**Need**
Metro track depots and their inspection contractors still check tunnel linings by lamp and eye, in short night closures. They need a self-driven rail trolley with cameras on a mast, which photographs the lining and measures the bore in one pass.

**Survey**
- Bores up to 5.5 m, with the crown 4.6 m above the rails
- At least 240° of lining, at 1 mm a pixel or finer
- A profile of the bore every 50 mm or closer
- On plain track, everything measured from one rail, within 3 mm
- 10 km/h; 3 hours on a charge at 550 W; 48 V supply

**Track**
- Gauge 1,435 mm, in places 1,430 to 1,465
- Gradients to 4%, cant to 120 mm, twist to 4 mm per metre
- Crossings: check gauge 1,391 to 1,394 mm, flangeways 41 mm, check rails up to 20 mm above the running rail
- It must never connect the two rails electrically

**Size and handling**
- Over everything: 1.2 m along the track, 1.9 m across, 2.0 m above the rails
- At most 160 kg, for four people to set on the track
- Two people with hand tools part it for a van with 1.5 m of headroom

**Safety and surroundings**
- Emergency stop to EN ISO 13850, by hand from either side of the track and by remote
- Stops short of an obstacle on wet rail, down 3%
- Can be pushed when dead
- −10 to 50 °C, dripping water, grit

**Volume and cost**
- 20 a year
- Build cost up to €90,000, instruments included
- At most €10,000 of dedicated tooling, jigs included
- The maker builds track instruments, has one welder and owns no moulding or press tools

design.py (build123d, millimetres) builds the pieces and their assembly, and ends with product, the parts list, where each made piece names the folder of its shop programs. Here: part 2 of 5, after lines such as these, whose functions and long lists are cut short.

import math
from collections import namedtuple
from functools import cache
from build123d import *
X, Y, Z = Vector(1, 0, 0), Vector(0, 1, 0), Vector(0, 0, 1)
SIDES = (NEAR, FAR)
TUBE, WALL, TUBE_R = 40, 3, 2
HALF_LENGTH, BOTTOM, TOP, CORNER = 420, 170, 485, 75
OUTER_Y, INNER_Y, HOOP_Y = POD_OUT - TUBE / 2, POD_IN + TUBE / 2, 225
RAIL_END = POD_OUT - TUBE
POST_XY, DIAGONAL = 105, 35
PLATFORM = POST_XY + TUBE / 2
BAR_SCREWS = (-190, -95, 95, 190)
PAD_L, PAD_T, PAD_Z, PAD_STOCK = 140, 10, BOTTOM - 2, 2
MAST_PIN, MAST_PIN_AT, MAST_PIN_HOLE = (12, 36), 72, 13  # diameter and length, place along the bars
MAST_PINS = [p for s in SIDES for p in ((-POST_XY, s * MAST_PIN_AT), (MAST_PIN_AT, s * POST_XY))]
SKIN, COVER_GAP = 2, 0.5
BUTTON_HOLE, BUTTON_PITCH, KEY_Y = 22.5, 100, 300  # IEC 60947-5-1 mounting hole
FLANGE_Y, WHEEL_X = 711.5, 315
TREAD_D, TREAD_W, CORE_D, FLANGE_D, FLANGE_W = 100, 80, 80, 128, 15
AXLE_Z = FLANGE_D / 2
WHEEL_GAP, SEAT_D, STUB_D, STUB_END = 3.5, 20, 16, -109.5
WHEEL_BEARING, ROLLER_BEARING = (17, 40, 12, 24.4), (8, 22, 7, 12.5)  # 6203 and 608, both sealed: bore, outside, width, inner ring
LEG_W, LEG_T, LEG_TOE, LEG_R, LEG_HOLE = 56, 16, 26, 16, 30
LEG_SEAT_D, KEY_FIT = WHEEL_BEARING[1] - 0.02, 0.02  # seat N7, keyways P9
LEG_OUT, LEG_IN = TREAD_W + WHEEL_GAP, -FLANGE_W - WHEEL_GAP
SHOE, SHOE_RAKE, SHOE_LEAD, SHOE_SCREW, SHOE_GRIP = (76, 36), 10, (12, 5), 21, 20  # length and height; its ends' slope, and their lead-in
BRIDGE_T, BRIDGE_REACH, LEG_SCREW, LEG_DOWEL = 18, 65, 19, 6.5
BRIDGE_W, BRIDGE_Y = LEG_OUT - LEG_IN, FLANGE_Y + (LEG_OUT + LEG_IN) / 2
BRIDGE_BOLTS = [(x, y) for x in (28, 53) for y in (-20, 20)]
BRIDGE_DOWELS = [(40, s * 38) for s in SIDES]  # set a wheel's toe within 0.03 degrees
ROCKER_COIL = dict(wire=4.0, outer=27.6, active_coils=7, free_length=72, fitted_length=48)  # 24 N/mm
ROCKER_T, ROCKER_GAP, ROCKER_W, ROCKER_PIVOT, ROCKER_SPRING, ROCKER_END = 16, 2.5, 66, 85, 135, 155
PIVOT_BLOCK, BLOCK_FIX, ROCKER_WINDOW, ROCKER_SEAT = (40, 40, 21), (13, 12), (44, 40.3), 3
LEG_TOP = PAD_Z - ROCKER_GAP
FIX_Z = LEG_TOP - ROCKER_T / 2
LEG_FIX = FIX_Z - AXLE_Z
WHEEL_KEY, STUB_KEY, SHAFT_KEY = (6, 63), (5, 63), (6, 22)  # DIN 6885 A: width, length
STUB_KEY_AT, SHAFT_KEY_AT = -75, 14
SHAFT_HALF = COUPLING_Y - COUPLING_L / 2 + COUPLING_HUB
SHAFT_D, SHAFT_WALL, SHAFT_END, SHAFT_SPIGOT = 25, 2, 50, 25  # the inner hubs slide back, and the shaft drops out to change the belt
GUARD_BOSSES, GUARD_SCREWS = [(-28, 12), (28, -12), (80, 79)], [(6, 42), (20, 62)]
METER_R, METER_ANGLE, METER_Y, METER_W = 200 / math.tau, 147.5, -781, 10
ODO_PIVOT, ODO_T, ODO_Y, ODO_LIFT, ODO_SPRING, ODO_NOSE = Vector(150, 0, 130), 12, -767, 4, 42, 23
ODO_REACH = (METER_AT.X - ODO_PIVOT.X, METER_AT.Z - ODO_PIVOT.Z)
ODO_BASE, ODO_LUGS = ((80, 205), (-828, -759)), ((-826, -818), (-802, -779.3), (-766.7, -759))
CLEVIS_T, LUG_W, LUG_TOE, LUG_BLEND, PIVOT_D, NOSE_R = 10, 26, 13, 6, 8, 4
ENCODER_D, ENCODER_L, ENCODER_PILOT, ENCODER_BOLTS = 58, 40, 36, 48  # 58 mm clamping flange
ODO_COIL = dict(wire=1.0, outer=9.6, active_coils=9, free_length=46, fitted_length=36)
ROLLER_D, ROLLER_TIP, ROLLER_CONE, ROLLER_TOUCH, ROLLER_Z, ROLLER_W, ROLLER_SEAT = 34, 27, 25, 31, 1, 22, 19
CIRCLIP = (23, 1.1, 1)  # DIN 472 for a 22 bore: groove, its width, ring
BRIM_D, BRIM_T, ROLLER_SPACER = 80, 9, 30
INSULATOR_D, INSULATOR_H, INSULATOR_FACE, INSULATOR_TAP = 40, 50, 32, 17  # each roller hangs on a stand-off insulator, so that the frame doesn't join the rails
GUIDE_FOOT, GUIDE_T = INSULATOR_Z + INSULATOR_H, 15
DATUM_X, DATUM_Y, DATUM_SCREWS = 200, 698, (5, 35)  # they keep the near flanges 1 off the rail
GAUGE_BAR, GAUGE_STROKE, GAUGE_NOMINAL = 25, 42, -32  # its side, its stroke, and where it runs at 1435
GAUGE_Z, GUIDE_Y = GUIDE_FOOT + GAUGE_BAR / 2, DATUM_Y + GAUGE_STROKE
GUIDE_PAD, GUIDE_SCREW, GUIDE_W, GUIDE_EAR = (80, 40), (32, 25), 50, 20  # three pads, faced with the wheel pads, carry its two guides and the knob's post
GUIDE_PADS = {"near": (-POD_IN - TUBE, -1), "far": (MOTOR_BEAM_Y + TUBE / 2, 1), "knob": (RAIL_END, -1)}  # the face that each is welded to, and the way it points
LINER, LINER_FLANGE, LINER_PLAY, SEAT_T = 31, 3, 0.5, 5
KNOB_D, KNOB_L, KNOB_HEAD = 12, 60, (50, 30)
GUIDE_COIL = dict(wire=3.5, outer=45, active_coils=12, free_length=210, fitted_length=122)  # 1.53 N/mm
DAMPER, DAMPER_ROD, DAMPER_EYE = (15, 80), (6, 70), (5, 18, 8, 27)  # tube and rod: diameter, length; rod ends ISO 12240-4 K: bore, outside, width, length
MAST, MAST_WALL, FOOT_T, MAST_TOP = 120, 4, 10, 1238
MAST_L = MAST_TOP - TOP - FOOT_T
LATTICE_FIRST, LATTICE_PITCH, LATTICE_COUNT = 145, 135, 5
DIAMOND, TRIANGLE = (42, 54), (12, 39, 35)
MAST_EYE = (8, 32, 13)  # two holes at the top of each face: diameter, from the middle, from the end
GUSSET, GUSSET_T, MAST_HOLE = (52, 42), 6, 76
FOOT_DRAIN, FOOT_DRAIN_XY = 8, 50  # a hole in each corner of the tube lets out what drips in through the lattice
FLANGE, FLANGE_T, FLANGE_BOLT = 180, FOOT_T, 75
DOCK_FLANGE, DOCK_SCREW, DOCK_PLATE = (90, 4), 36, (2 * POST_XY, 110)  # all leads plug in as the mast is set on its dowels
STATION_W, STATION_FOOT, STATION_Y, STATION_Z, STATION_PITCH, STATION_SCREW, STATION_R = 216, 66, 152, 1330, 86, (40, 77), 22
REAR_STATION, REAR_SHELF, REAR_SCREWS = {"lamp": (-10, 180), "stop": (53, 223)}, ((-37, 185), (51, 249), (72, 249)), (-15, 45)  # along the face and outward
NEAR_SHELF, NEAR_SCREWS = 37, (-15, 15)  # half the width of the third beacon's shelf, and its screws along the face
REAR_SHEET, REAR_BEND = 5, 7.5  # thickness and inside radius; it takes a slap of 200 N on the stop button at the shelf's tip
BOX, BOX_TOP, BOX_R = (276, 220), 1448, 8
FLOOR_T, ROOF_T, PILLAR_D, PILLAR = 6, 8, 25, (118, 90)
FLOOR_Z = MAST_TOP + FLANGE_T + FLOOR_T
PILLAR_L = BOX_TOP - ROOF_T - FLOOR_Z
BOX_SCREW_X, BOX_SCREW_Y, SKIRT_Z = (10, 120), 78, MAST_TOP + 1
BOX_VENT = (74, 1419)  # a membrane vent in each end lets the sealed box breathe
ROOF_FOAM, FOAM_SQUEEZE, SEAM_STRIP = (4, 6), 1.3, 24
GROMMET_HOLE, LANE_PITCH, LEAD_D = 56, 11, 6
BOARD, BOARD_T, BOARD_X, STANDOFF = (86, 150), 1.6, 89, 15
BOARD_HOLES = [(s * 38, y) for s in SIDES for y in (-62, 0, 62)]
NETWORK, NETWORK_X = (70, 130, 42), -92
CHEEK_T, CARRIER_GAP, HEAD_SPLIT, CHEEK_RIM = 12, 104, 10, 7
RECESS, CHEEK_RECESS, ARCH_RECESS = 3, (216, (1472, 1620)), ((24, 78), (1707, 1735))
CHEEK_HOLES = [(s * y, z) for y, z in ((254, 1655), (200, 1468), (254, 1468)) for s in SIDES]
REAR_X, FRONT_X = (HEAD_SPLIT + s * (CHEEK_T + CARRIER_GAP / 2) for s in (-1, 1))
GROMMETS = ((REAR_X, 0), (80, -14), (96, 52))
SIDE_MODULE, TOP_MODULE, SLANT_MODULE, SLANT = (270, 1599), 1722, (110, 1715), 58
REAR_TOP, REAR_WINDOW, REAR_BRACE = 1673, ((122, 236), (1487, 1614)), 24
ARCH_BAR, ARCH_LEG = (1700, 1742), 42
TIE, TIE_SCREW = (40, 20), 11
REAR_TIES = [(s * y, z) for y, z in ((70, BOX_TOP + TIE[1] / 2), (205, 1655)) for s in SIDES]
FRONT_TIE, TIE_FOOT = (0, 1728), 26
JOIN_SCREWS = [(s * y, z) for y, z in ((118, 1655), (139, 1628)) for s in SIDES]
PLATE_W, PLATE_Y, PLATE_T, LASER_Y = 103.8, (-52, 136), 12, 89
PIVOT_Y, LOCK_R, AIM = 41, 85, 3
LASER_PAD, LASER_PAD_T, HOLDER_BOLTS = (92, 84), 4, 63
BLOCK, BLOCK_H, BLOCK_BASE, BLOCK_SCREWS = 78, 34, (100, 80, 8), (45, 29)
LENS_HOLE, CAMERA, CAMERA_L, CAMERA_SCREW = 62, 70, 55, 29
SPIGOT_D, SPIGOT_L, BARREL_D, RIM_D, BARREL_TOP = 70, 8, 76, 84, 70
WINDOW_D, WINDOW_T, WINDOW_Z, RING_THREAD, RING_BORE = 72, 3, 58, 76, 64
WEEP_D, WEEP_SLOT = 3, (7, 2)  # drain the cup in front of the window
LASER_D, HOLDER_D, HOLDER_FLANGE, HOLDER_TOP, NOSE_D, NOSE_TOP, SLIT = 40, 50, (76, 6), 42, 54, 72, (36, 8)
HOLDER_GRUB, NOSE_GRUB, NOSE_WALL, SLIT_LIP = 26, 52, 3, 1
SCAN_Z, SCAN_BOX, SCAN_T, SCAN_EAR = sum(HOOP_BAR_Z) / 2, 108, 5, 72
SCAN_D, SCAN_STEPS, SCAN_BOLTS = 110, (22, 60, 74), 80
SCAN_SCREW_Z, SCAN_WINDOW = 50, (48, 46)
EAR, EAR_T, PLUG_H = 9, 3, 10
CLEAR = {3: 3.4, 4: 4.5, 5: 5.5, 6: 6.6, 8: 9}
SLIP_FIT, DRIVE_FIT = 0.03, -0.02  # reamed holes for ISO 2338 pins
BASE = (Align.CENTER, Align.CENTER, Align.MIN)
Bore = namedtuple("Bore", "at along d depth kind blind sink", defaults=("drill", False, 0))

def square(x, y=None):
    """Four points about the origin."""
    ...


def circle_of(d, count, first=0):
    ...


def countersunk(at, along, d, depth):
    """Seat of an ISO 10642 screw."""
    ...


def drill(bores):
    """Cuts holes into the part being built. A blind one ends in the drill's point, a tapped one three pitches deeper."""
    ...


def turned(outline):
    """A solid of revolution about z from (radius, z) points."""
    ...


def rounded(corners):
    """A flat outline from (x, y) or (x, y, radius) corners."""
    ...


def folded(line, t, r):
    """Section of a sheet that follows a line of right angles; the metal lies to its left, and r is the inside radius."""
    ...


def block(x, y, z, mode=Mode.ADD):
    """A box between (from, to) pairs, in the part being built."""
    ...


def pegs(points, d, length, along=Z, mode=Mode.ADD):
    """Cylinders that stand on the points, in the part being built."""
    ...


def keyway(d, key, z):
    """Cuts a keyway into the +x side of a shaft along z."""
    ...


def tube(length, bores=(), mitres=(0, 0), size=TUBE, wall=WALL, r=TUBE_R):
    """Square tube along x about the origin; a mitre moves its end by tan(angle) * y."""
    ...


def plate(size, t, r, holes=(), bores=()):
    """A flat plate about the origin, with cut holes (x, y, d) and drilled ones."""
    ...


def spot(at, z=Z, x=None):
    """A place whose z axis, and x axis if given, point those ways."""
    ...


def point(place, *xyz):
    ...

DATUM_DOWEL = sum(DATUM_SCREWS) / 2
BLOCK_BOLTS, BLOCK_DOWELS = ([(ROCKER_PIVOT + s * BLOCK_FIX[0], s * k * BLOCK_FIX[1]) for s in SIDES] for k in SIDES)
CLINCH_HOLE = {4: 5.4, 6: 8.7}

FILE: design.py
TYRE_OUTSIDE = [(TREAD_D / 2 - 2, TREAD_W), (TREAD_D / 2, TREAD_W - 2), (TREAD_D / 2, 0)]


def make_tyre():
    return turned(TYRE_OUTSIDE + [(CORE_D / 2, 0), (CORE_D / 2, TREAD_W)])


JOURNAL_R, COLLAR_R, BACKING_R = WHEEL_BEARING[0] / 2 + 0.003, 16, 11.5  # journals k6 for bearings 6203
AXLE_END = LEG_OUT + WHEEL_BEARING[2] - 0.3
AXLE_OUTER = [(JOURNAL_R - 0.6, AXLE_END), (JOURNAL_R, AXLE_END - 0.6), (JOURNAL_R, TREAD_W - 0.5), (SEAT_D / 2 - 0.6, TREAD_W - 0.5), (SEAT_D / 2 - 0.01, TREAD_W - 1.1), (SEAT_D / 2 - 0.01, -FLANGE_W), (COLLAR_R, -FLANGE_W)]
AXLE_COLLAR = [(COLLAR_R, LEG_IN + 1), (BACKING_R, LEG_IN + 1), (BACKING_R, LEG_IN), (JOURNAL_R, LEG_IN), (JOURNAL_R, LEG_IN - 12.4)]
IDLE_INNER = AXLE_COLLAR + [(JOURNAL_R - 0.6, LEG_IN - 13)]
DRIVE_INNER = AXLE_COLLAR + [(STUB_D / 2 - 0.01, LEG_IN - 13), (STUB_D / 2 - 0.01, STUB_END + 0.6), (STUB_D / 2 - 0.6, STUB_END)]
AXLE_TAP = Bore((0, 0, AXLE_END), -Z, 8, 20, "tap", True)
WHEEL_KEY_AT = (TREAD_W - FLANGE_W) / 2


def axle(inner):
    with BuildPart() as part:
        add(turned([(0, AXLE_END), *AXLE_OUTER, *inner, (0, inner[-1][1])]))
        drill([AXLE_TAP])
        keyway(SEAT_D, WHEEL_KEY, WHEEL_KEY_AT)
    return part.part


def make_idle_axle():
    return axle(IDLE_INNER)


def make_drive_axle():
    with BuildPart() as part:
        add(axle(DRIVE_INNER))
        keyway(STUB_D, STUB_KEY, STUB_KEY_AT)
    return part.part


WHEEL_SPACER_OUTSIDE, WHEEL_SPACER_BORE = [(BACKING_R, WHEEL_GAP), (BACKING_R, WHEEL_GAP - 1), (COLLAR_R, WHEEL_GAP - 1), (COLLAR_R, 0)], 17.5


def make_wheel_spacer():
    return turned(WHEEL_SPACER_OUTSIDE + [(WHEEL_SPACER_BORE / 2, 0), (WHEEL_SPACER_BORE / 2, WHEEL_GAP)])


def make_cross_shaft():
    # Torque tube between the two driven wheels
    with BuildPart() as part:
        Cylinder(SHAFT_D / 2, 2 * (SHAFT_HALF - SHAFT_END))
        Cylinder(SHAFT_D / 2 - SHAFT_WALL, 2 * SHAFT_HALF, mode=Mode.SUBTRACT)
    return part.part


STUB_R = SHAFT_D / 2 - SHAFT_WALL - 0.15
END_JOURNAL = [(SEAT_D / 2 - 0.6, 0), (SEAT_D / 2 - 0.01, -0.6), (SEAT_D / 2 - 0.01, 6 - SHAFT_END), (SHAFT_D / 2, 6 - SHAFT_END)]
END_SPIGOT = [(STUB_R - 1, -SHAFT_END - SHAFT_SPIGOT), (STUB_R, 1 - SHAFT_END - SHAFT_SPIGOT), (STUB_R, -SHAFT_END), (SHAFT_D / 2, -SHAFT_END)]


def make_shaft_end():
    """Welded into the tube; z = 0 is the end that enters the coupling."""
    with BuildPart() as part:
        add(turned([(0, 0), *END_JOURNAL, *END_SPIGOT[::-1], (0, END_SPIGOT[0][1])]))
        keyway(SEAT_D, SHAFT_KEY, -SHAFT_KEY_AT)
    return part.part


LEG_SEAT, LEG_SINK = WHEEL_BEARING[2] + 0.1, (11, 6.5)
LEG_BORES = [Bore((s * x, LEG_FIX, 0), Z, d, LEG_T, kind) for x, d, kind in ((LEG_SCREW, CLEAR[6], "drill"), (LEG_DOWEL, 5 + SLIP_FIT, "ream")) for s in SIDES]


def shoe_taps(toe, t):
    return [Bore((s * SHOE_SCREW, toe, t / 2), Y, 5, 12, "tap", True) for s in SIDES]


INNER_TOE_R, LEG_SHOE_TAPS = 2, shoe_taps(-LEG_TOE, LEG_T)
INNER_LEG_BORES = LEG_BORES + [Bore((*p, 0), Z, 4, LEG_T, "tap") for p in GUARD_SCREWS]


def leg_outline(toe_r):
    top = LEG_TOP - AXLE_Z
    return rounded([(-LEG_W / 2, top, 2), (-LEG_W / 2, -LEG_TOE, toe_r), (LEG_W / 2, -LEG_TOE, toe_r), (LEG_W / 2, top, 2)])


def leg(toe_r, bores):
    """Side of a wheel fork, with a seat for a bearing 6203; z = 0 faces the wheel."""
    with BuildPart() as part:
        extrude(leg_outline(toe_r), amount=LEG_T)
        seat = LEG_SEAT_D / 2
        add(turned([(0, 0), (seat + 0.5, 0), (seat, 0.5), (seat, LEG_SEAT), (LEG_HOLE / 2, LEG_SEAT), (LEG_HOLE / 2, LEG_T), (0, LEG_T)]), mode=Mode.SUBTRACT)
        drill(bores)
        pegs([(s * LEG_SCREW, LEG_FIX, LEG_T) for s in SIDES], *LEG_SINK, -Z, Mode.SUBTRACT)
    return part.part


def make_leg():
    return leg(LEG_R, LEG_BORES)


def make_inner_leg():
    # Carries a check shoe under its square toe, and at the far driven wheel the belt guard
    return leg(INNER_TOE_R, INNER_LEG_BORES + LEG_SHOE_TAPS)


def make_check_shoe():
    # Hangs from y = 0, and slides on a check rail with its face at z = LEG_T; both ends are raked and led in
    (length, height), (run, depth) = SHOE, SHOE_LEAD
    with BuildPart() as part:
        extrude(rounded([(-length / 2, 0), (SHOE_RAKE - length / 2, -height, 4), (length / 2 - SHOE_RAKE, -height, 4), (length / 2, 0)]), amount=LEG_T)
        for s in SIDES:
            lead_in = rounded([(s * (length / 2 - run), LEG_T), (s * length / 2, LEG_T - depth), (s * length / 2, LEG_T)])
            extrude(Plane.XZ * lead_in, amount=height, dir=-Y, mode=Mode.SUBTRACT)
        drill([Bore((s * SHOE_SCREW, 0, LEG_T / 2), -Y, CLEAR[5], height) for s in SIDES])
        pegs([(s * SHOE_SCREW, -SHOE_GRIP, LEG_T / 2) for s in SIDES], 9.5, height, -Y, Mode.SUBTRACT)
    return part.part


def fork_ends(z):
    """Screws and dowels of the two legs."""
    return [Bore((i * x, j * BRIDGE_W / 2, z), -j * Y, d, deep, kind, True) for x, d, deep, kind in ((LEG_SCREW, 6, 18, "tap"), (LEG_DOWEL, 5 + DRIVE_FIT, 11, "ream")) for i in SIDES for j in SIDES]


BRIDGE_TAPS = [Bore((x, y, BRIDGE_T), -Z, d, BRIDGE_T, kind) for points, d, kind in ((BRIDGE_BOLTS, 8, "tap"), (BRIDGE_DOWELS, 5 + DRIVE_FIT, "ream")) for x, y in points]
BRIDGE_ENDS = fork_ends(FIX_Z - PAD_Z + BRIDGE_T)


def bridge_outline():
    return rounded([(-LEG_W / 2, -BRIDGE_W / 2), (BRIDGE_REACH, -BRIDGE_W / 2, 15), (BRIDGE_REACH, BRIDGE_W / 2, 15), (-LEG_W / 2, BRIDGE_W / 2)])


def make_bridge():
    # Top of a wheel fork; x runs from the axle toward the trolley's middle
    with BuildPart() as part:
        extrude(bridge_outline(), amount=BRIDGE_T)
        drill(BRIDGE_TAPS + BRIDGE_ENDS)
    return part.part


ROCKER_ENDS = fork_ends(ROCKER_T / 2)
ROCKER_PIN = Bore((ROCKER_PIVOT, ROCKER_W / 2, ROCKER_T / 2), -Y, PIVOT_D + DRIVE_FIT, ROCKER_W, "ream")
ROCKER_HOLE = Bore((ROCKER_SPRING, 0, 0), Z, 12, ROCKER_T)
SEAT_WIDTH = ROCKER_COIL["outer"] + 0.9


def rocker_outline():
    half = [(-LEG_W / 2, BRIDGE_W / 2, 0), (LEG_W / 2, BRIDGE_W / 2, 6), (ROCKER_PIVOT - 25, ROCKER_W / 2, 12), (ROCKER_END, ROCKER_W / 2, 12)]
    return rounded([(x, -y, r) for x, y, r in half] + half[::-1])


def rocker_window():
    with BuildSketch(mode=Mode.PRIVATE) as window:
        with Locations((ROCKER_PIVOT, 0)):
            RectangleRounded(*ROCKER_WINDOW, 4)
    return window.sketch


def make_rocker():
    # Takes the bridge's place at the far idle wheel; the pad above it ends its swing both ways
    with BuildPart() as part:
        extrude(rocker_outline(), amount=ROCKER_T)
        extrude(rocker_window(), amount=ROCKER_T, mode=Mode.SUBTRACT)
        pegs([ROCKER_HOLE.at], SEAT_WIDTH, ROCKER_SEAT, mode=Mode.SUBTRACT)
        drill([*ROCKER_ENDS, ROCKER_PIN, ROCKER_HOLE])
    return part.part


PIVOT_BLOCK_BORES = [Bore((x - ROCKER_PIVOT, y, PIVOT_BLOCK[2]), -Z, d, PIVOT_BLOCK[2], kind) for points, d, kind in ((BLOCK_BOLTS, 6, "tap"), (BLOCK_DOWELS, 5 + DRIVE_FIT, "ream")) for x, y in points]
PIVOT_BLOCK_PIN = Bore((0, PIVOT_BLOCK[1] / 2, FIX_Z - PAD_Z + PIVOT_BLOCK[2]), -Y, PIVOT_D + 2, PIVOT_BLOCK[1], "ream")


def make_pivot_block():
    return plate(PIVOT_BLOCK[:2], PIVOT_BLOCK[2], 4, bores=[*PIVOT_BLOCK_BORES, PIVOT_BLOCK_PIN])


SPRING_CUP_OUTSIDE, SPRING_CUP_BORE = [(8.5, 12), (9.5, 11), (9.5, 4), (15, 4), (15, 0)], 8.5


def make_spring_cup():
    return turned(SPRING_CUP_OUTSIDE + [(SPRING_CUP_BORE / 2, 0), (SPRING_CUP_BORE / 2, SPRING_CUP_OUTSIDE[0][1])])


# ---------------------------------------------------------------- Odometer and guides
CLEVIS_Z, SPRING_SEAT = BOTTOM - CLEVIS_T, 4


def nose_height(x, gap, angle):
    """Height over the pivot of the centre of a round stop, x from it, that meets a face gap above the pivot after that angle."""
    return (gap - NOSE_R - x * math.sin(math.radians(angle))) / math.cos(math.radians(angle))


ODO_SEAT = (ODO_PIVOT.X + ODO_SPRING, ODO_Y - ODO_T / 2)
ODO_STEP = (-RAIL_END - 4, BOTTOM - PAD_Z + 0.5)  # clears the wheel pad and its weld
ODO_CLEVIS_BORES = [Bore((x, -OUTER_Y, -CLEVIS_T), Z, CLEAR[4], CLEVIS_T) for x in BAR_SCREWS[2:]]
ODO_PIN = Bore((ODO_PIVOT.X, ODO_LUGS[2][1], ODO_PIVOT.Z - BOTTOM), -Y, PIVOT_D + SLIP_FIT, ODO_LUGS[2][1] - ODO_LUGS[0][0], "ream")
ODO_GRUB = Bore((ODO_PIVOT.X, sum(ODO_LUGS[1]) / 2, ODO_PIVOT.Z - LUG_TOE - BOTTOM), Z, 4, LUG_TOE - 3, "tap")


def make_odometer_clevis():
    """A base with three hanging lugs and a spring seat; z = 0 is the face that bears on the frame."""
    (x, y), lug = ODO_BASE, (ODO_PIVOT.X - LUG_W / 2, ODO_PIVOT.X + LUG_W / 2)
    with BuildPart() as part:
        with BuildSketch():
            with Locations((sum(x) / 2, sum(y) / 2)):
                RectangleRounded(x[1] - x[0], y[1] - y[0], 5)
        extrude(amount=-CLEVIS_T)
        for across in ODO_LUGS:
            block(lug, across, (ODO_PIVOT.Z - LUG_TOE - BOTTOM, -CLEVIS_T))
        roots = part.edges().filter_by(Axis.Y).group_by(Axis.Z)[1]
        fillet(roots.group_by(Axis.Y)[0], LUG_BLEND)
        pegs([(*ODO_SEAT, -CLEVIS_T)], ODO_COIL["outer"] + 0.9, SPRING_SEAT, mode=Mode.SUBTRACT)
        drill(ODO_CLEVIS_BORES + [ODO_PIN, ODO_GRUB])
        block(x, (ODO_STEP[0], y[1]), (-ODO_STEP[1], 0), Mode.SUBTRACT)
    return part.part


def spring_pocket(x, top, t, coil, pivot_z):
    """Drilled seat in an arm's upper edge, as deep as the spring's fitted length asks."""
    return Bore((x, top, t / 2), -Y, round(coil["outer"] + 0.4, 1), top - (CLEVIS_Z + SPRING_SEAT - coil["fitted_length"] - pivot_z), blind=True)


ODO_EDGE = 4
ODO_ARM_BORES = [Bore((0, 0, ODO_T), -Z, PIVOT_D + 2, ODO_T, "ream"), spring_pocket(ODO_SPRING, ODO_EDGE, ODO_T, ODO_COIL, ODO_PIVOT.Z)]
ODO_ARM_BORES += [countersunk((ODO_REACH[0] + x, ODO_REACH[1] + y, ODO_T), -Z, 3, ODO_T) for x, y in circle_of(ENCODER_BOLTS, 3, 60)]


def make_odometer_arm():
    # About its pivot, with y up; the encoder bears on z = 0. Its nose limits the lift
    nose = nose_height(ODO_NOSE, CLEVIS_Z - ODO_PIVOT.Z, ODO_LIFT)
    with BuildPart() as part:
        with BuildSketch() as outline:
            add(rounded([(-11, -11, 10), (ODO_REACH[0], ODO_REACH[1] - 10), (ODO_REACH[0], ODO_EDGE), (ODO_NOSE + NOSE_R, ODO_EDGE, 4), (ODO_NOSE + NOSE_R, nose), (ODO_NOSE - NOSE_R, nose), (ODO_NOSE - NOSE_R, 11, 4), (-11, 11, 10)]))
            with Locations((ODO_NOSE, nose)):
                Circle(NOSE_R)
            with Locations(ODO_REACH):
                Circle(ENCODER_D / 2 + 1)
                Circle(ENCODER_PILOT / 2 + 0.15, mode=Mode.SUBTRACT)
        extrude(amount=ODO_T)
        drill(ODO_ARM_BORES)
    return part.part


METER_HUB = (30, 9)
METER_OUTSIDE = [(METER_HUB[0] / 2 - 0.5, METER_W + METER_HUB[1]), (METER_HUB[0] / 2, METER_W + METER_HUB[1] - 0.5), (METER_HUB[0] / 2, METER_W), (METER_R - 1, METER_W), (METER_R, METER_W - 1), (METER_R, 1), (METER_R - 1, 0)]
METER_GRUB = Bore((METER_HUB[0] / 2, 0, METER_W + 5), -X, 4, METER_HUB[0] / 2 - 4, "tap")


def make_measuring_wheel():
    with BuildPart() as part:
        add(turned(METER_OUTSIDE + [(5.5, 0), (5, 0.5), (5, METER_W + METER_HUB[1])]))
        drill([METER_GRUB])
    return part.part


GUIDE_AT = {name: face + out * GUIDE_SCREW[1] for name, (face, out) in GUIDE_PADS.items()}
LINER_FACE = {name: y + GUIDE_T / 2 + LINER_FLANGE for name, y in GUIDE_AT.items()}
SHOE_PROUD = (LEG_T - GUIDE_T) / 2
GAUGE_ENDS = (GAUGE_STROKE - FLANGE_Y - LEG_IN + LEG_T - SHOE_PROUD, GUIDE_AT["knob"] - GUIDE_T / 2)
GAUGE_SEAT = LINER_FACE["near"] + GUIDE_COIL["fitted_length"]
GAUGE_PINS = (GAUGE_SEAT + SEAT_T + PIVOT_D / 2, LINER_FACE["far"] + GAUGE_STROKE + PIVOT_D / 2)  # one backs the spring's seat, and the other ends the stroke inward
POST_SCREWS = [(s * 5.5, s * 5.5) for s in SIDES]
GAUGE_BORES = [Bore((GAUGE_BAR / 2, y, 0), -X, PIVOT_D + DRIVE_FIT, GAUGE_BAR, "ream") for y in GAUGE_PINS] + [Bore((0, GUIDE_Y, GAUGE_BAR / 2), -Z, CLEAR[8], GAUGE_BAR)]
GAUGE_BORES += [Bore((x, GAUGE_ENDS[0], z), Y, 6, 18, "tap", True) for x, z in POST_SCREWS]


def make_gauge_bar():
    # Square bar across the track, from the check shoe's post to the far roller
    with BuildPart() as part:
        with BuildSketch(Plane.XZ.offset(-GAUGE_ENDS[1])):
            Rectangle(GAUGE_BAR, GAUGE_BAR)
        extrude(amount=GAUGE_ENDS[1] - GAUGE_ENDS[0])
        drill(GAUGE_BORES)
    return part.part


EAR_BORES = [Bore((s * GUIDE_SCREW[0], PAD_Z - GAUGE_Z, GUIDE_T / 2), -Y, CLEAR[6], GUIDE_EAR) for s in SIDES]
KNOB_TAP = Bore((0, 0, GUIDE_T), -Z, KNOB_D, GUIDE_T, "tap")
BAR_GUIDE_BORES = EAR_BORES + [Bore((-GUIDE_W / 2, 0, GUIDE_T / 2), X, DAMPER_EYE[0], (GUIDE_W - LINER) / 2, "tap")]


def guide_outline():
    """About the bar's axis, with y up; it is screwed under its pad by two ears."""
    top = PAD_Z - GAUGE_Z
    half = [(GUIDE_W / 2, -GUIDE_W / 2, 8), (GUIDE_W / 2, top - GUIDE_EAR, 1.5), (GUIDE_PAD[0] / 2, top - GUIDE_EAR, 2), (GUIDE_PAD[0] / 2, top, 2)]
    return rounded(half + [(-x, y, r) for x, y, r in half[::-1]])


def make_bar_guide():
    with BuildPart() as part:
        with BuildSketch():
            add(guide_outline())
            RectangleRounded(LINER + 0.3, LINER + 0.3, 3, mode=Mode.SUBTRACT)
        extrude(amount=GUIDE_T)
        drill(BAR_GUIDE_BORES)
    return part.part


def make_knob_post():
    """Ends the bar's stroke outward, and is the nut of the knob that pushes it back."""
    with BuildPart() as part:
        extrude(guide_outline(), amount=GUIDE_T)
        drill([*EAR_BORES, KNOB_TAP])
    return part.part


def bar_collar():
    with BuildSketch(mode=Mode.PRIVATE) as collar:
        Circle(GUIDE_W / 2)
        Rectangle(GAUGE_BAR + LINER_PLAY, GAUGE_BAR + LINER_PLAY, mode=Mode.SUBTRACT)
    return collar.sketch


def make_bar_liner():
    """Nylon bearing of the bar; its flange lies on the guide's face, at z = 0."""
    with BuildPart() as part:
        with BuildSketch():
            RectangleRounded(LINER, LINER, 3)
            Rectangle(GAUGE_BAR + LINER_PLAY, GAUGE_BAR + LINER_PLAY, mode=Mode.SUBTRACT)
        extrude(amount=GUIDE_T)
        extrude(bar_collar(), amount=-LINER_FLANGE)
    return part.part


def make_spring_seat():
    with BuildPart() as part:
        extrude(bar_collar(), amount=SEAT_T)
    return part.part


POST_TOE = AXLE_Z - LEG_TOE - GAUGE_Z
SHOE_POST_BORES = [Bore((-x, y, 0), Z, CLEAR[6], GUIDE_T) for x, y in POST_SCREWS] + shoe_taps(POST_TOE, GUIDE_T)
SHOE_POST_BORES += [Bore((GUIDE_W / 2, 0, GUIDE_T / 2), -X, DAMPER_EYE[0], 10, "tap", True)]


def make_shoe_post():
    # On the bar's near end, about its axis, with y up
    half = [(LEG_W / 2, POST_TOE, 2), (LEG_W / 2, POST_TOE + 20, 10), (GUIDE_W / 2, POST_TOE + 30, 10), (GUIDE_W / 2, 16, 6)]
    with BuildPart() as part:
        extrude(rounded(half + [(-x, y, r) for x, y, r in half[::-1]]), amount=GUIDE_T)
        drill(SHOE_POST_BORES)
    return part.part


def damper_half(d, length):
    """A tube or rod along z, with a rod end about the origin whose bore lies along x."""
    bore, outside, width, reach = DAMPER_EYE
    with BuildPart() as part:
        Cylinder(outside / 2, width - 2, rotation=(0, 90, 0))
        Cylinder(bore, width, rotation=(0, 90, 0))
        add(turned([(0, 6), (2.5, 6), (2.5, 10), (4.5, 13), (4.5, reach), (d / 2, reach), (d / 2, reach + length), (0, reach + length)]))
        Cylinder(bore / 2 + 0.05, width, rotation=(0, 90, 0), mode=Mode.SUBTRACT)
    return part.part


def make_guide_damper():
    with BuildPart() as part:
        add(damper_half(*DAMPER))
        pegs([(0, 0, DAMPER_EYE[3] + DAMPER[1])], DAMPER_ROD[0] + 0.1, DAMPER_ROD[1], -Z, Mode.SUBTRACT)
    return part.part


def make_damper_rod():
    return damper_half(*DAMPER_ROD)


def make_guide_knob():
    """Star knob on a stud; z = 0 is the stud's tip."""
    r, (d, height) = KNOB_D / 2, KNOB_HEAD
    with BuildPart() as part:
        add(turned([(0, 0), (r - 1.5, 0), (r, -1.5), (r, -KNOB_L), (11, -KNOB_L), (11, -KNOB_L - 12), (d / 2, -KNOB_L - 15), (d / 2, 3 - KNOB_L - height), (d / 2 - 4, -KNOB_L - height), (0, -KNOB_L - height)]))
        pegs([(*p, -KNOB_L) for p in circle_of(d + 8, 7)], 15, height, -Z, Mode.SUBTRACT)
    return part.part


INSULATOR_TAPS = [Bore((0, 0, 0), Z, 8, INSULATOR_TAP, "tap"), Bore((0, 0, INSULATOR_H), -Z, 8, INSULATOR_TAP, "tap")]


def make_roller_insulator():
    """Stand-off insulator with two flats for a spanner; 16 of solid plastic lie between its inserts."""
    r, face = INSULATOR_D / 2, INSULATOR_FACE / 2
    with BuildPart() as part:
        add(turned([(0, 0), (face, 0), (face, 12), (r, 16), (r, INSULATOR_H - 16), (face, INSULATOR_H - 12), (face, INSULATOR_H), (0, INSULATOR_H)]))
        Box(36, INSULATOR_D, INSULATOR_H, align=BASE, mode=Mode.INTERSECT)
        drill(INSULATOR_TAPS)
    return part.part


DATUM_TAPS = [Bore((x, PAD_Z, GUIDE_T / 2), -Y, 8, 18, "tap", True) for x in DATUM_SCREWS] + [Bore((0, GUIDE_FOOT, GUIDE_T / 2), Y, 8, 20, "tap", True)]
DATUM_PIN = Bore((DATUM_DOWEL, PAD_Z, GUIDE_T / 2), -Y, 5 + DRIVE_FIT, 12, blind=True)


def make_datum_post():
    # Carries a fixed roller under a wheel pad: x from the roller's axis toward the rail, y up from the floor
    reach, foot = DATUM_SCREWS[1] + 10, INSULATOR_FACE / 2
    with BuildPart() as part:
        extrude(rounded([(-foot, GUIDE_FOOT), (foot, GUIDE_FOOT), (reach, PAD_Z - 30, 20), (reach, PAD_Z, 1), (-foot, PAD_Z, 1)]), amount=GUIDE_T)
        drill([*DATUM_TAPS, DATUM_PIN])
    return part.part


ROLLER_SLOPE = math.tan(math.radians(ROLLER_CONE))
ROLLER_OUTSIDE = [(ROLLER_TIP / 2 - 0.5, 0), (ROLLER_TIP / 2 + 0.5 * ROLLER_SLOPE, 0.5), (ROLLER_D / 2, (ROLLER_D - ROLLER_TIP) / 2 / ROLLER_SLOPE), (ROLLER_D / 2, ROLLER_W)]
ROLLER_BORE = ROLLER_BEARING[1] / 2 - 0.005  # seat M6 for two bearings 608
ROLLER_INSIDE = [(ROLLER_BORE + 0.5, 0), (ROLLER_BORE, 0.5), (ROLLER_BORE, ROLLER_SEAT), (9, ROLLER_SEAT), (9, ROLLER_W)]
ROLLER_GROOVE = (ROLLER_SEAT - 2 * ROLLER_BEARING[2] - CIRCLIP[1], ROLLER_SEAT - 2 * ROLLER_BEARING[2])


def make_guide_roller():
    """Hardened steel cone; a circlip keeps its two bearings against the shoulder."""
    with BuildPart() as part:
        add(turned(ROLLER_OUTSIDE + ROLLER_INSIDE[::-1]))
        pegs([(0, 0, ROLLER_GROOVE[0])], *CIRCLIP[:2], mode=Mode.SUBTRACT)
    return part.part

BRIM_Z = ROLLER_SPACER - BRIM_T
ROLLER_SPACER_OUTSIDE, ROLLER_SPACER_BORE = [(6.2, 0), (6.2, 4), (11, 5), (11, BRIM_Z - 8), (BRIM_D / 2 - 16, BRIM_Z), (BRIM_D / 2 - 2, BRIM_Z), (BRIM_D / 2, BRIM_Z + 2), (BRIM_D / 2, ROLLER_SPACER)], 8.2


def make_roller_spacer():
    """Its black brim keeps drips and grit off the roller, and passes over rail and check rail."""
    return turned(ROLLER_SPACER_OUTSIDE + [(ROLLER_SPACER_BORE / 2, ROLLER_SPACER), (ROLLER_SPACER_BORE / 2, 0)])


def coil(size):
    r = size["outer"] / 2
    return turned([(r - size["wire"], 0), (r, 0), (r, size["fitted_length"]), (r - size["wire"], size["fitted_length"])])


def make_odometer_spring():
    return coil(ODO_COIL)


def make_guide_spring():
    return coil(GUIDE_COIL)


def make_rocker_spring():
    return coil(ROCKER_COIL)


# ---------------------------------------------------------------- Mast
def lattice():
    """One diamond and the two triangles under it, along x about the diamond's middle."""
    (w, h), (tip, back, half), x = DIAMOND, TRIANGLE, -LATTICE_PITCH / 2
    return [rounded([(h, 0, 6), (0, w, 6), (-h, 0, 6), (0, -w, 6)])] + [rounded([(x, s * tip, 3.5), (x + half, s * back, 3.5), (x - half, s * back, 3.5)]) for s in SIDES]


LATTICE_X = [LATTICE_FIRST - MAST_L / 2 + k * LATTICE_PITCH for k in range(LATTICE_COUNT)]


def mast_eyes(face):
    d, across, down = MAST_EYE
    return [Bore(tuple(X * (MAST_L / 2 - down) + face * MAST / 2 + face.cross(X) * s * across), -face, d, MAST_WALL) for s in SIDES]


def make_mast():
    """Square tube along x, with the same lattice in all four faces."""
    with BuildPart() as part:
        add(tube(MAST_L, size=MAST, wall=MAST_WALL, r=0))
        for face in (Plane.XY, Plane.XZ):
            with BuildSketch(face):
                with Locations(*[(x, 0) for x in LATTICE_X]):
                    add(lattice())
            extrude(amount=MAST, both=True, mode=Mode.SUBTRACT)
        drill([b for face in (Z, Y, -Z, -Y) for b in mast_eyes(face)])
    return part.part


FOOT_BORES = [Bore((s * POST_XY, 0, FOOT_T), -Z, 8 + DRIVE_FIT, FOOT_T, "ream") for s in SIDES] + [Bore((x, y, FOOT_T), -Z, CLEAR[8], FOOT_T) for x, y in square(POST_XY)]
FOOT_BORES += [Bore((x, y, 0), Z, d, FOOT_T, "tap") for points, d in ((square(DOCK_SCREW), 4), (MAST_PINS, 8)) for x, y in points]
FOOT_BORES += [Bore((x, y, 0), Z, FOOT_DRAIN, FOOT_T) for x, y in square(FOOT_DRAIN_XY)]


def make_mast_foot():
    return plate((2 * PLATFORM,) * 2, FOOT_T, 4, [(0, 0, MAST_HOLE)], FOOT_BORES)


def make_mast_pin():
    """Bullet-nosed guide pin with a stud, and a socket for the key; z = 0 bears under the mast's foot."""
    r, length = MAST_PIN[0] / 2, MAST_PIN[1]
    with BuildPart() as part:
        add(turned([(0, -length), (r - 2.5, -length), (r - 1, 2 - length), (r, 6 - length), (r, 0), (4, 0), (4, FOOT_T - 0.6), (3.4, FOOT_T), (0, FOOT_T)]))
        hexagon(4, -length, 4, Mode.SUBTRACT)
    return part.part


def make_gusset():
    with BuildPart() as part:
        extrude(rounded([(6, 0), (GUSSET[0], 0), (GUSSET[0], 3), (3, GUSSET[1]), (0, GUSSET[1]), (0, 6)]), amount=GUSSET_T)
    return part.part


STATION_SCREWS = [(s * STATION_SCREW[0], STATION_SCREW[1]) for s in SIDES]
REAR_STATION_SCREWS = [(-STATION_SCREW[1], y) for y in REAR_SCREWS]
NEAR_STATION_SCREWS = [(x, -STATION_SCREW[1]) for x in NEAR_SCREWS]
FLANGE_BORES = [Bore((x, y, FLANGE_T), -Z, d, FLANGE_T, "tap") for points, d in ((square(FLANGE_BOLT), 8), (STATION_SCREWS + REAR_STATION_SCREWS + NEAR_STATION_SCREWS, 5)) for x, y in points]


def make_mast_flange():
    return plate((FLANGE,) * 2, FLANGE_T, 12, [(0, 0, MAST_HOLE)], FLANGE_BORES)


def station_bracket(t, r, face, shelf, screws, devices):
    """Comes out under the box's face, at that y, and rises to a shelf with those outer corners; z = 0 bears on the mast's flange, between the box's screws."""
    riser, height = face + r + t, STATION_Z - MAST_TOP
    left, right, reach = shelf[0][0], shelf[-1][0], max(corner[1] for corner in shelf)
    a, b = ([(x, 0), (x, face - 22, 6), (edge, face - 6, 6)] for x, edge in ((screws[0] - 12, left), (screws[1] + 12, right)))
    with BuildPart() as part:
        extrude(Plane.YZ.offset(left) * folded([(STATION_FOOT, -t), (riser, -t), (riser, height - t), (reach, height - t)], t, r), amount=right - left, dir=X)
        extrude(rounded(a + shelf + b[::-1]), amount=2 * height, both=True, mode=Mode.INTERSECT)
        drill([Bore((x, STATION_SCREW[1], 0), -Z, CLEAR[5], t) for x in screws] + [Bore((*p, height), -Z, BUTTON_HOLE, t) for p in devices])
    return part.part


def make_station_bracket():
    # Holds stop button, aerial and beacon beside the box's far face
    shelf = [(s * STATION_W / 2, STATION_Y + STATION_R, STATION_R) for s in SIDES]
    return station_bracket(WALL, WALL, BOX[1] / 2, shelf, [x for x, y in STATION_SCREWS], [(k * STATION_PITCH, STATION_Y) for k in (-1, 0, 1)])


def make_rear_bracket():
    # Holds the beacon and the stop button that the near side sees
    return station_bracket(REAR_SHEET, REAR_BEND, BOX[0] / 2, [(*p, 12) for p in REAR_SHELF], REAR_SCREWS, REAR_STATION.values())


def make_near_bracket():
    # Holds the beacon that is seen where the box hides the other two
    shelf = [(s * NEAR_SHELF, STATION_Y + STATION_R, STATION_R) for s in SIDES]
    return station_bracket(WALL, WALL, BOX[1] / 2, shelf, NEAR_SCREWS, [(0, STATION_Y)])


# ---------------------------------------------------------------- Head box
BOX_INSIDE = (BOX[0] - 2 * SKIN, BOX[1] - 2 * SKIN)
BOARD_SCREWS = [(BOARD_X + x, y) for x, y in BOARD_HOLES]
NETWORK_SCREWS = [(NETWORK_X, s * (NETWORK[1] / 2 + EAR)) for s in SIDES]
FLOOR_BORES = [Bore((x, y, FLOOR_T), -Z, d, FLOOR_T, "tap") for points, d in ((BOARD_SCREWS, 3), (NETWORK_SCREWS, 4)) for x, y in points]


def make_box_floor():
    holes = [(0, 0, MAST_HOLE + 10)] + [(*p, CLEAR[8]) for p in square(FLANGE_BOLT) + square(*PILLAR)]
    return plate((BOX_INSIDE[0] - 0.6, BOX_INSIDE[1] - 0.4), FLOOR_T, BOX_R - SKIN, holes, FLOOR_BORES)


TIE_FEET = [(REAR_X + s * TIE_FOOT, y) for y, z in REAR_TIES[:2] for s in SIDES]
BOX_SCREWS = [p for x in BOX_SCREW_X for p in square(x, BOX_INSIDE[1] / 2)]
ROOF_BORES = [countersunk((x, y, ROOF_T), -Z, 8, ROOF_T) for x, y in square(*PILLAR)] + [Bore((x, y, ROOF_T), -Z, CLEAR[6], ROOF_T) for x, y in TIE_FEET]
ROOF_BORES += [Bore((x, y, ROOF_T / 2), Y * -math.copysign(1, y), 3, 7, "tap", True) for x, y in BOX_SCREWS]
ROOF_BORES += [Bore((x, y, ROOF_T / 2), X * -math.copysign(1, x), 3, 7, "tap", True) for x, y in square(BOX_INSIDE[0] / 2, BOX_SCREW_Y)]


def make_box_roof():
    return plate(BOX_INSIDE, ROOF_T, BOX_R - SKIN, [(*p, GROMMET_HOLE) for p in GROMMETS], ROOF_BORES)


PILLAR_OUTSIDE = [(PILLAR_D / 2 - 0.5, PILLAR_L), (PILLAR_D / 2, PILLAR_L - 0.5), (PILLAR_D / 2, 0.5), (PILLAR_D / 2 - 0.5, 0)]
PILLAR_TAPS = [Bore((0, 0, PILLAR_L), -Z, 8, 18, "tap", True), Bore((0, 0, 0), Z, 8, 18, "tap", True)]


def make_pillar():
    with BuildPart() as part:
        add(turned([(0, PILLAR_L), *PILLAR_OUTSIDE, (0, 0)]))
        drill(PILLAR_TAPS)
    return part.part


def make_box_cover():
    """Half of the box's skin; z = 0 is its lower edge."""
    x, y, height = BOX[0] / 2, BOX[1] / 2, BOX_TOP - SKIRT_Z
    with BuildPart() as part:
        extrude(folded([(0.4, -y), (x, -y), (x, y), (0.4, y)], SKIN, BOX_R - SKIN), amount=height)
        drill([Bore((at, s * y, height - ROOF_T / 2), -s * Y, CLEAR[3], SKIN) for at in BOX_SCREW_X for s in SIDES])
        drill([Bore((x, s * BOX_SCREW_Y, height - ROOF_T / 2), -X, CLEAR[3], SKIN) for s in SIDES] + [Bore((x, BOX_VENT[0], BOX_VENT[1] - SKIRT_Z), -X, CLINCH_HOLE[6], SKIN)])
    return part.part


def make_roof_seal():
    """Foam strip round the roof's underside, drawn as it is before the covers squeeze it."""
    (w, h), outside = ROOF_FOAM, [size - 2 * SKIN + 2 * FOAM_SQUEEZE for size in BOX]
    with BuildPart() as part:
        with BuildSketch():
            RectangleRounded(*outside, BOX_R - SKIN + FOAM_SQUEEZE)
            RectangleRounded(*(size - 2 * w for size in outside), BOX_R - SKIN + FOAM_SQUEEZE - w, mode=Mode.SUBTRACT)
        extrude(amount=-h)
    return part.part


def make_seam_strip():
    """Stuck inside one cover, it laps the other behind their seam."""
    with BuildPart() as part:
        block((-SEAM_STRIP / 2, SEAM_STRIP / 2), (BOX[1] / 2 - 2 * SKIN, BOX[1] / 2 - SKIN), (FLOOR_Z + 0.5, BOX_TOP - ROOF_T - ROOF_FOAM[1]))
    return part.part


def make_trigger_board():
    return plate(BOARD, BOARD_T, 3, [(*p, 3.2) for p in BOARD_HOLES])


# ---------------------------------------------------------------- Camera carriers. A cheek lies flat, with the trolley's y and z as its x and y.
def module_place(x, y, z, angle):
    """Place of a module that looks out at that angle from the zenith, with its laser on the lower side."""
    out = Vector(0, math.sin(math.radians(angle)), math.cos(math.radians(angle)))
    return spot((x, y, z), out, X if angle >= 0 else -X)


SHIFT = (CARRIER_GAP - PLATE_W) / 2
REAR_MODULES = [module_place(REAR_X - SHIFT, s * SIDE_MODULE[0], SIDE_MODULE[1], s * 90) for s in SIDES] + [module_place(REAR_X - SHIFT, 0, TOP_MODULE, 0)]
FRONT_MODULES = [module_place(FRONT_X + SHIFT, s * SLANT_MODULE[0], SLANT_MODULE[1], s * SLANT) for s in SIDES]


def on_cheek(module, y, z):
    p = point(module, 0, y, z)
    return p.Y, p.Z - BOX_TOP


def lock_slots(modules):
    """Arc slots that let each module be aimed."""
    with BuildSketch() as slots:
        for m in modules:
            for s in SIDES:
                arc = [on_cheek(m, PIVOT_Y + s * LOCK_R * math.cos(a), LOCK_R * math.sin(a) - PLATE_T / 2) for a in map(math.radians, (-AIM + 0.15, 0, AIM - 0.15))]
                SlotArc(Edge.make_three_point_arc(*arc), CLEAR[5])
    return slots.sketch


def cheek_bores(modules, ties):
    pivots = [Bore((*on_cheek(m, PIVOT_Y, -PLATE_T / 2), CHEEK_T), -Z, 5 + SLIP_FIT, CHEEK_T, "ream") for m in modules]
    return pivots + [countersunk((y + s * TIE_SCREW, z - BOX_TOP, CHEEK_T), -Z, 6, CHEEK_T) for y, z in ties for s in SIDES]


def join_bores(d, kind):
    return [Bore((y, z - BOX_TOP, CHEEK_T), -Z, d, CHEEK_T, kind) for y, z in JOIN_SCREWS]


def rear_cheek_outline(hand):
    """hand is 1 for the cheek whose outer face looks toward +x, -1 for the other."""
    half, top, crown = SIDE_MODULE[0] + CHEEK_RIM, REAR_TOP - BOX_TOP, TOP_MODULE + CHEEK_RIM - BOX_TOP
    (y0, y1), (z0, z1), ends = REAR_WINDOW[0], (z - BOX_TOP for z in REAR_WINDOW[1]), (PLATE_Y[0] - 3, PLATE_Y[1] + 3)
    low, high = (SIDE_MODULE[1] - BOX_TOP - y for y in ends[::-1])
    end = [(half, 0, 4), (half, top, 6)] if hand > 0 else [(y0, 0, 0), (half, low, 4), (half, high, 4), (y1 - 8, top, 6)]
    with BuildSketch() as outline:
        corners = end + [(ends[1], top, 12), (ends[1], crown, 6), (ends[0], crown, 6), (ends[0], top, 12)] + [(-y, z, r) for y, z, r in end[::-1]]
        add(rounded([(hand * y, z, r) for y, z, r in corners]))
        for s in SIDES:
            add(rounded([(s * y1, z0, 4), (s * y0, z0, 4), (s * y0, z0 + REAR_BRACE, 4), (s * y1, z1, 4)]), mode=Mode.SUBTRACT)
            add(rounded([(s * y0, z1, 4), (s * y0, z0 + 2.6 * REAR_BRACE, 4), (s * (y1 - 1.7 * REAR_BRACE), z1, 4)]), mode=Mode.SUBTRACT)
    return outline.sketch


def handed(bores, hand):
    return [b._replace(at=(hand * b.at[0], *b.at[1:])) for b in bores]


INNER_CHEEK_BORES = cheek_bores(REAR_MODULES, REAR_TIES) + join_bores(CLEAR[6], "drill") + [Bore((y, z - BOX_TOP, CHEEK_T), -Z, CLEAR[4], CHEEK_T) for y, z in CHEEK_HOLES]
REAR_CHEEK_BORES = handed(cheek_bores(REAR_MODULES, REAR_TIES), -1)
INNER_ARCH_BORES = cheek_bores(FRONT_MODULES, [FRONT_TIE]) + join_bores(6, "tap")
FRONT_ARCH_BORES = cheek_bores(FRONT_MODULES, [FRONT_TIE])


def rear_slots():
    return mirror(lock_slots(REAR_MODULES), about=Plane.YZ, mode=Mode.PRIVATE)


def arch_outline():
    m, (low, high) = FRONT_MODULES[1], (z - BOX_TOP for z in ARCH_BAR)
    horn, toe = PLATE_Y[0] - 3, PLATE_Y[1] + 3
    heel = on_cheek(m, toe, -ARCH_LEG)
    crook = heel[0] - (low - heel[1]) / math.tan(math.radians(SLANT))
    root = on_cheek(m, horn, -16)
    half = [(crook, low, 8), (*heel, 5), (*on_cheek(m, toe, CHEEK_RIM), 5), (*on_cheek(m, horn, CHEEK_RIM), 5), (*root, 2), (root[0] - 14, high, 8)]
    return rounded(half + [(-y, z, r) for y, z, r in half[::-1]])


def recesses(spans, heights):
    """Shallow fields in a cheek's outer face, between rims."""
    with BuildSketch(Plane.XY.offset(CHEEK_T), mode=Mode.PRIVATE) as fields:
        for a, b in spans:
            with Locations(((a + b) / 2, sum(heights) / 2 - BOX_TOP)):
                RectangleRounded(abs(b - a), heights[1] - heights[0], 9)
    return fields.sketch


def cheek_recess():
    return recesses([(-CHEEK_RECESS[0] / 2, CHEEK_RECESS[0] / 2)], CHEEK_RECESS[1])


def arch_recesses():
    return recesses([[s * y for y in ARCH_RECESS[0]] for s in SIDES], ARCH_RECESS[1])


def cheek(outline, bores, slots=None, fields=None):
    with BuildPart() as part:
        extrude(outline, amount=CHEEK_T, dir=Z)
        if slots:
            extrude(slots, amount=CHEEK_T, dir=Z, mode=Mode.SUBTRACT)
        if fields:
            extrude(fields, amount=RECESS, dir=-Z, mode=Mode.SUBTRACT)
        drill(bores)
    return part.part


def make_inner_cheek():
    return cheek(rear_cheek_outline(1), INNER_CHEEK_BORES, fields=cheek_recess())


def make_rear_cheek():
    return cheek(rear_cheek_outline(-1), REAR_CHEEK_BORES, rear_slots())


def make_inner_arch():
    return cheek(arch_outline(), INNER_ARCH_BORES)


def make_front_arch():
    return cheek(arch_outline(), FRONT_ARCH_BORES, lock_slots(FRONT_MODULES), arch_recesses())


TIE_HOLES = [Bore((s * TIE_FOOT, 0, TIE[1] / 2), -Z, 6, TIE[1], "tap") for s in SIDES]
TIE_TAPS = [Bore((i * CARRIER_GAP / 2, j * TIE_SCREW, 0), -i * X, 6, 15, "tap", True) for i in SIDES for j in SIDES]


def make_carrier_tie():
    with BuildPart() as part:
        Box(CARRIER_GAP, *TIE)
        drill(TIE_HOLES + TIE_TAPS)
    return part.part


# ---------------------------------------------------------------- Imaging module
HOLDER_SCREWS = [(x, LASER_Y + y) for x, y in circle_of(HOLDER_BOLTS, 4, 45)]
PLATE_BORES = [countersunk((x, y, 0), -Z, 4, PLATE_T) for x, y in square(CAMERA_SCREW)]
PLATE_BORES += [Bore((x, y, 0), -Z, 4, PLATE_T, "tap") for x, y in square(*BLOCK_SCREWS)]
PLATE_BORES += [Bore((x, y, LASER_PAD_T), -Z, 4, PLATE_T + LASER_PAD_T, "tap") for x, y in HOLDER_SCREWS]
PLATE_EDGES = [Bore((s * PLATE_W / 2, y, -PLATE_T / 2), -s * X, 5 + DRIVE_FIT * (kind == "ream"), 11, kind, True) for s in SIDES for y, kind in ((PIVOT_Y - LOCK_R, "tap"), (PIVOT_Y, "ream"), (PIVOT_Y + LOCK_R, "tap"))]
LASER_HOLE = LASER_D + 8
SEAL_GROOVE = (69, 1.55)  # O-rings 64 x 2 close the lens's room at the window and at both faces of the plate


def make_module_plate():
    with BuildPart() as part:
        with BuildSketch():
            with Locations((0, sum(PLATE_Y) / 2)):
                RectangleRounded(PLATE_W, PLATE_Y[1] - PLATE_Y[0], 3)
        extrude(amount=-PLATE_T)
        with BuildSketch():
            with Locations((0, LASER_Y)):
                RectangleRounded(*LASER_PAD, 10)
        extrude(amount=LASER_PAD_T)
        pegs([(0, 0, -PLATE_T)], LENS_HOLE, PLATE_T, mode=Mode.SUBTRACT)
        pegs([(0, 0, -PLATE_T), (0, 0, -SEAL_GROOVE[1])], *SEAL_GROOVE, mode=Mode.SUBTRACT)
        pegs([(0, LASER_Y, -PLATE_T)], LASER_HOLE, PLATE_T + LASER_PAD_T, mode=Mode.SUBTRACT)
        drill(PLATE_BORES + PLATE_EDGES)
    return part.part


BLOCK_BORES = [Bore((x, y, BLOCK_BASE[2]), -Z, CLEAR[4], BLOCK_BASE[2]) for x, y in square(*BLOCK_SCREWS)]
VENT_Z = 17
BLOCK_VENT = Bore((0, -BLOCK / 2, VENT_Z), Y, 6, (BLOCK - LENS_HOLE) / 2 + 0.5, "tap")


def make_lens_block():
    with BuildPart() as part:
        with BuildSketch():
            RectangleRounded(*BLOCK_BASE[:2], 6)
        extrude(amount=BLOCK_BASE[2])
        with BuildSketch():
            RectangleRounded(BLOCK, BLOCK, 10)
        extrude(amount=BLOCK_H)
        seat, floor = SPIGOT_D / 2, BLOCK_H - SPIGOT_L - 0.5
        add(turned([(0, 0), (LENS_HOLE / 2, 0), (LENS_HOLE / 2, floor), (seat, floor), (seat, BLOCK_H - 0.5), (seat + 0.5, BLOCK_H), (0, BLOCK_H)]), mode=Mode.SUBTRACT)
        drill(BLOCK_BORES + [BLOCK_VENT])
    return part.part


RING_Z = WINDOW_Z + WINDOW_T
BARREL_FOOT = BLOCK_H - SPIGOT_L
BARREL_OUTSIDE = [(SPIGOT_D / 2 - 0.6, BARREL_FOOT), (SPIGOT_D / 2 + 0.045, BARREL_FOOT + 1), (SPIGOT_D / 2 + 0.045, BLOCK_H), (BARREL_D / 2, BLOCK_H), (BARREL_D / 2, 52), (RIM_D / 2 - 2, 52), (RIM_D / 2 - 2, 58), (RIM_D / 2, 60), (RIM_D / 2, BARREL_TOP - 1), (RIM_D / 2 - 1, BARREL_TOP)]
BARREL_SEATS = [(WINDOW_D / 2 + 0.2, RING_Z), (WINDOW_D / 2 + 0.2, WINDOW_Z - 0.4), (SEAL_GROOVE[0] / 2, WINDOW_Z - 0.4), (SEAL_GROOVE[0] / 2, WINDOW_Z - SEAL_GROOVE[1]), (LENS_HOLE / 2, WINDOW_Z - SEAL_GROOVE[1]), (LENS_HOLE / 2, BARREL_FOOT)]
RING_RELIEF = 2
WEEP_HOLES = [Bore((0, s * RIM_D / 2, RING_Z + WEEP_D / 2 + 0.1), -s * Y, WEEP_D, (RIM_D - RING_THREAD) / 2 + 1) for s in SIDES]


def make_lens_barrel():
    """Holds the window, with a thread M76 x 1 for its ring; two holes drain the room round the ring's foot."""
    r = RING_THREAD / 2
    with BuildPart() as part:
        add(turned(BARREL_OUTSIDE + [(r, BARREL_TOP), (r, RING_Z + RING_RELIEF), (r + 0.2, RING_Z + RING_RELIEF), (r + 0.2, RING_Z)] + BARREL_SEATS))
        drill(WEEP_HOLES)
    return part.part


RING_OUTSIDE = [(RING_THREAD / 2 - 0.8, RING_Z), (RING_THREAD / 2 - 0.8, RING_Z + 2.5), (RING_THREAD / 2, RING_Z + 3.3), (RING_THREAD / 2, BARREL_TOP)]
RING_PINS = [Bore((s * (RING_BORE + RING_THREAD - 1) / 4, 0, BARREL_TOP), -Z, 2.5, 3, blind=True) for s in SIDES]


def make_window_ring():
    # Screwed down to the barrel's shoulder with a pin spanner, which squeezes the glass's seal by 22%
    with BuildPart() as part:
        add(turned(RING_OUTSIDE + [(RING_BORE / 2, BARREL_TOP), (RING_BORE / 2, RING_Z)]))
        drill(RING_PINS)
        block((-WEEP_SLOT[0] / 2, WEEP_SLOT[0] / 2), (-RING_THREAD, RING_THREAD), (RING_Z, RING_Z + WEEP_SLOT[1]), Mode.SUBTRACT)
    return part.part


HOLDER_SEAT = LASER_PAD_T + HOLDER_FLANGE[1]
HOLDER_OUTSIDE = [(HOLDER_D / 2 - 1, HOLDER_TOP), (HOLDER_D / 2, HOLDER_TOP - 1), (HOLDER_D / 2, HOLDER_SEAT), (HOLDER_FLANGE[0] / 2 - 0.5, HOLDER_SEAT), (HOLDER_FLANGE[0] / 2, HOLDER_SEAT - 0.5), (HOLDER_FLANGE[0] / 2, LASER_PAD_T)]
HOLDER_INSIDE = [(LASER_D / 2 + 0.5, HOLDER_TOP), (LASER_D / 2, HOLDER_TOP - 0.5), (LASER_D / 2, LASER_PAD_T)]
HOLDER_BORES = [Bore((x, y - LASER_Y, HOLDER_SEAT), -Z, CLEAR[4] + 0.5, HOLDER_FLANGE[1]) for x, y in HOLDER_SCREWS]
HOLDER_BORES += [Bore((s * HOLDER_D / 2, 0, HOLDER_GRUB), -s * X, 4, 6, "tap") for s in SIDES]
HOLDER_JACKS = [Bore((s * HOLDER_BOLTS / 2, 0, HOLDER_SEAT), -Z, 4, HOLDER_FLANGE[1], "tap") for s in SIDES]
HOLDER_BORES += HOLDER_JACKS


def make_laser_holder():
    """Sets the laser's line on the camera's: the laser and its nose turn in it and are locked by two set screws, and two jack screws tilt it by 10 mrad a turn."""
    with BuildPart() as part:
        add(turned(HOLDER_OUTSIDE + HOLDER_INSIDE[::-1]))
        drill(HOLDER_BORES)
    return part.part


NOSE_OUTSIDE = [(NOSE_D / 2 - 1, HOLDER_TOP), (NOSE_D / 2, HOLDER_TOP + 1), (NOSE_D / 2, NOSE_TOP - 3), (NOSE_D / 2 - 3, NOSE_TOP)]
NOSE_INSIDE = [(LASER_D / 2 + 0.5, HOLDER_TOP), (LASER_D / 2, HOLDER_TOP + 0.5), (LASER_D / 2, NOSE_TOP - NOSE_WALL)]
NOSE_TAP = Bore((0, NOSE_D / 2, NOSE_GRUB), -Y, 4, 8, "tap")


def make_laser_nose():
    """The line lens stands in its slit and spreads the beam across it, from the nose's front; turning the nose turns the line."""
    with BuildPart() as part:
        add(turned(NOSE_OUTSIDE + [(0, NOSE_TOP), (0, NOSE_TOP - NOSE_WALL)] + NOSE_INSIDE[::-1]))
        with BuildSketch(Plane.XY.offset(NOSE_TOP)):
            SlotOverall(*SLIT)
        extrude(amount=-NOSE_WALL, mode=Mode.SUBTRACT)
        chamfer(part.faces().sort_by(Axis.Z)[-1].inner_wires()[0].edges(), SLIT_LIP)
        drill([NOSE_TAP])
    return part.part


# ---------------------------------------------------------------- Scanner bracket
SCAN_WINDOW_AT = (26, 30)


def make_scanner_tube():
    """A length of the mast's tube, with a hand hole in each side."""
    with BuildPart() as part:
        add(tube(SCAN_BOX, size=MAST, wall=MAST_WALL, r=0))
        with BuildSketch():
            with Locations(SCAN_WINDOW_AT):
                RectangleRounded(*SCAN_WINDOW, 8)
        extrude(amount=MAST, both=True, mode=Mode.SUBTRACT)
    return part.part


def make_scanner_flange():
    return plate((2 * SCAN_EAR + 20, MAST), SCAN_T, 3, [(0, 0, 100)] + [(*p, CLEAR[6]) for p in square(SCAN_EAR, SCAN_SCREW_Z)])


def make_scanner_seat():
    return plate((MAST, MAST), SCAN_T, 1, [(0, 0, 40)] + [(*p, CLEAR[5]) for p in circle_of(SCAN_BOLTS, 3, 90)])


# ---------------------------------------------------------------- Standard parts
HEX_KEY = {3: 2.5, 4: 3, 5: 4, 6: 5, 8: 6}
SPANNER = {4: 7, 8: 13}


def hexagon(across, z, height, mode=Mode.ADD):
    with BuildSketch(Plane.XY.offset(z)) as outline:
        RegularPolygon(across / 2, 6, major_radius=False)
    extrude(outline.sketch, amount=height, mode=mode)


def screw(d, length, head, key, deep):
    """head: (radius, z) points from the shank up to the axis."""
    with BuildPart() as part:
        add(turned([(0, -length), (0.38 * d, -length), (d / 2, 0.12 * d - length), *head]))
        hexagon(key, head[-1][1], -deep, Mode.SUBTRACT)
    return part.part
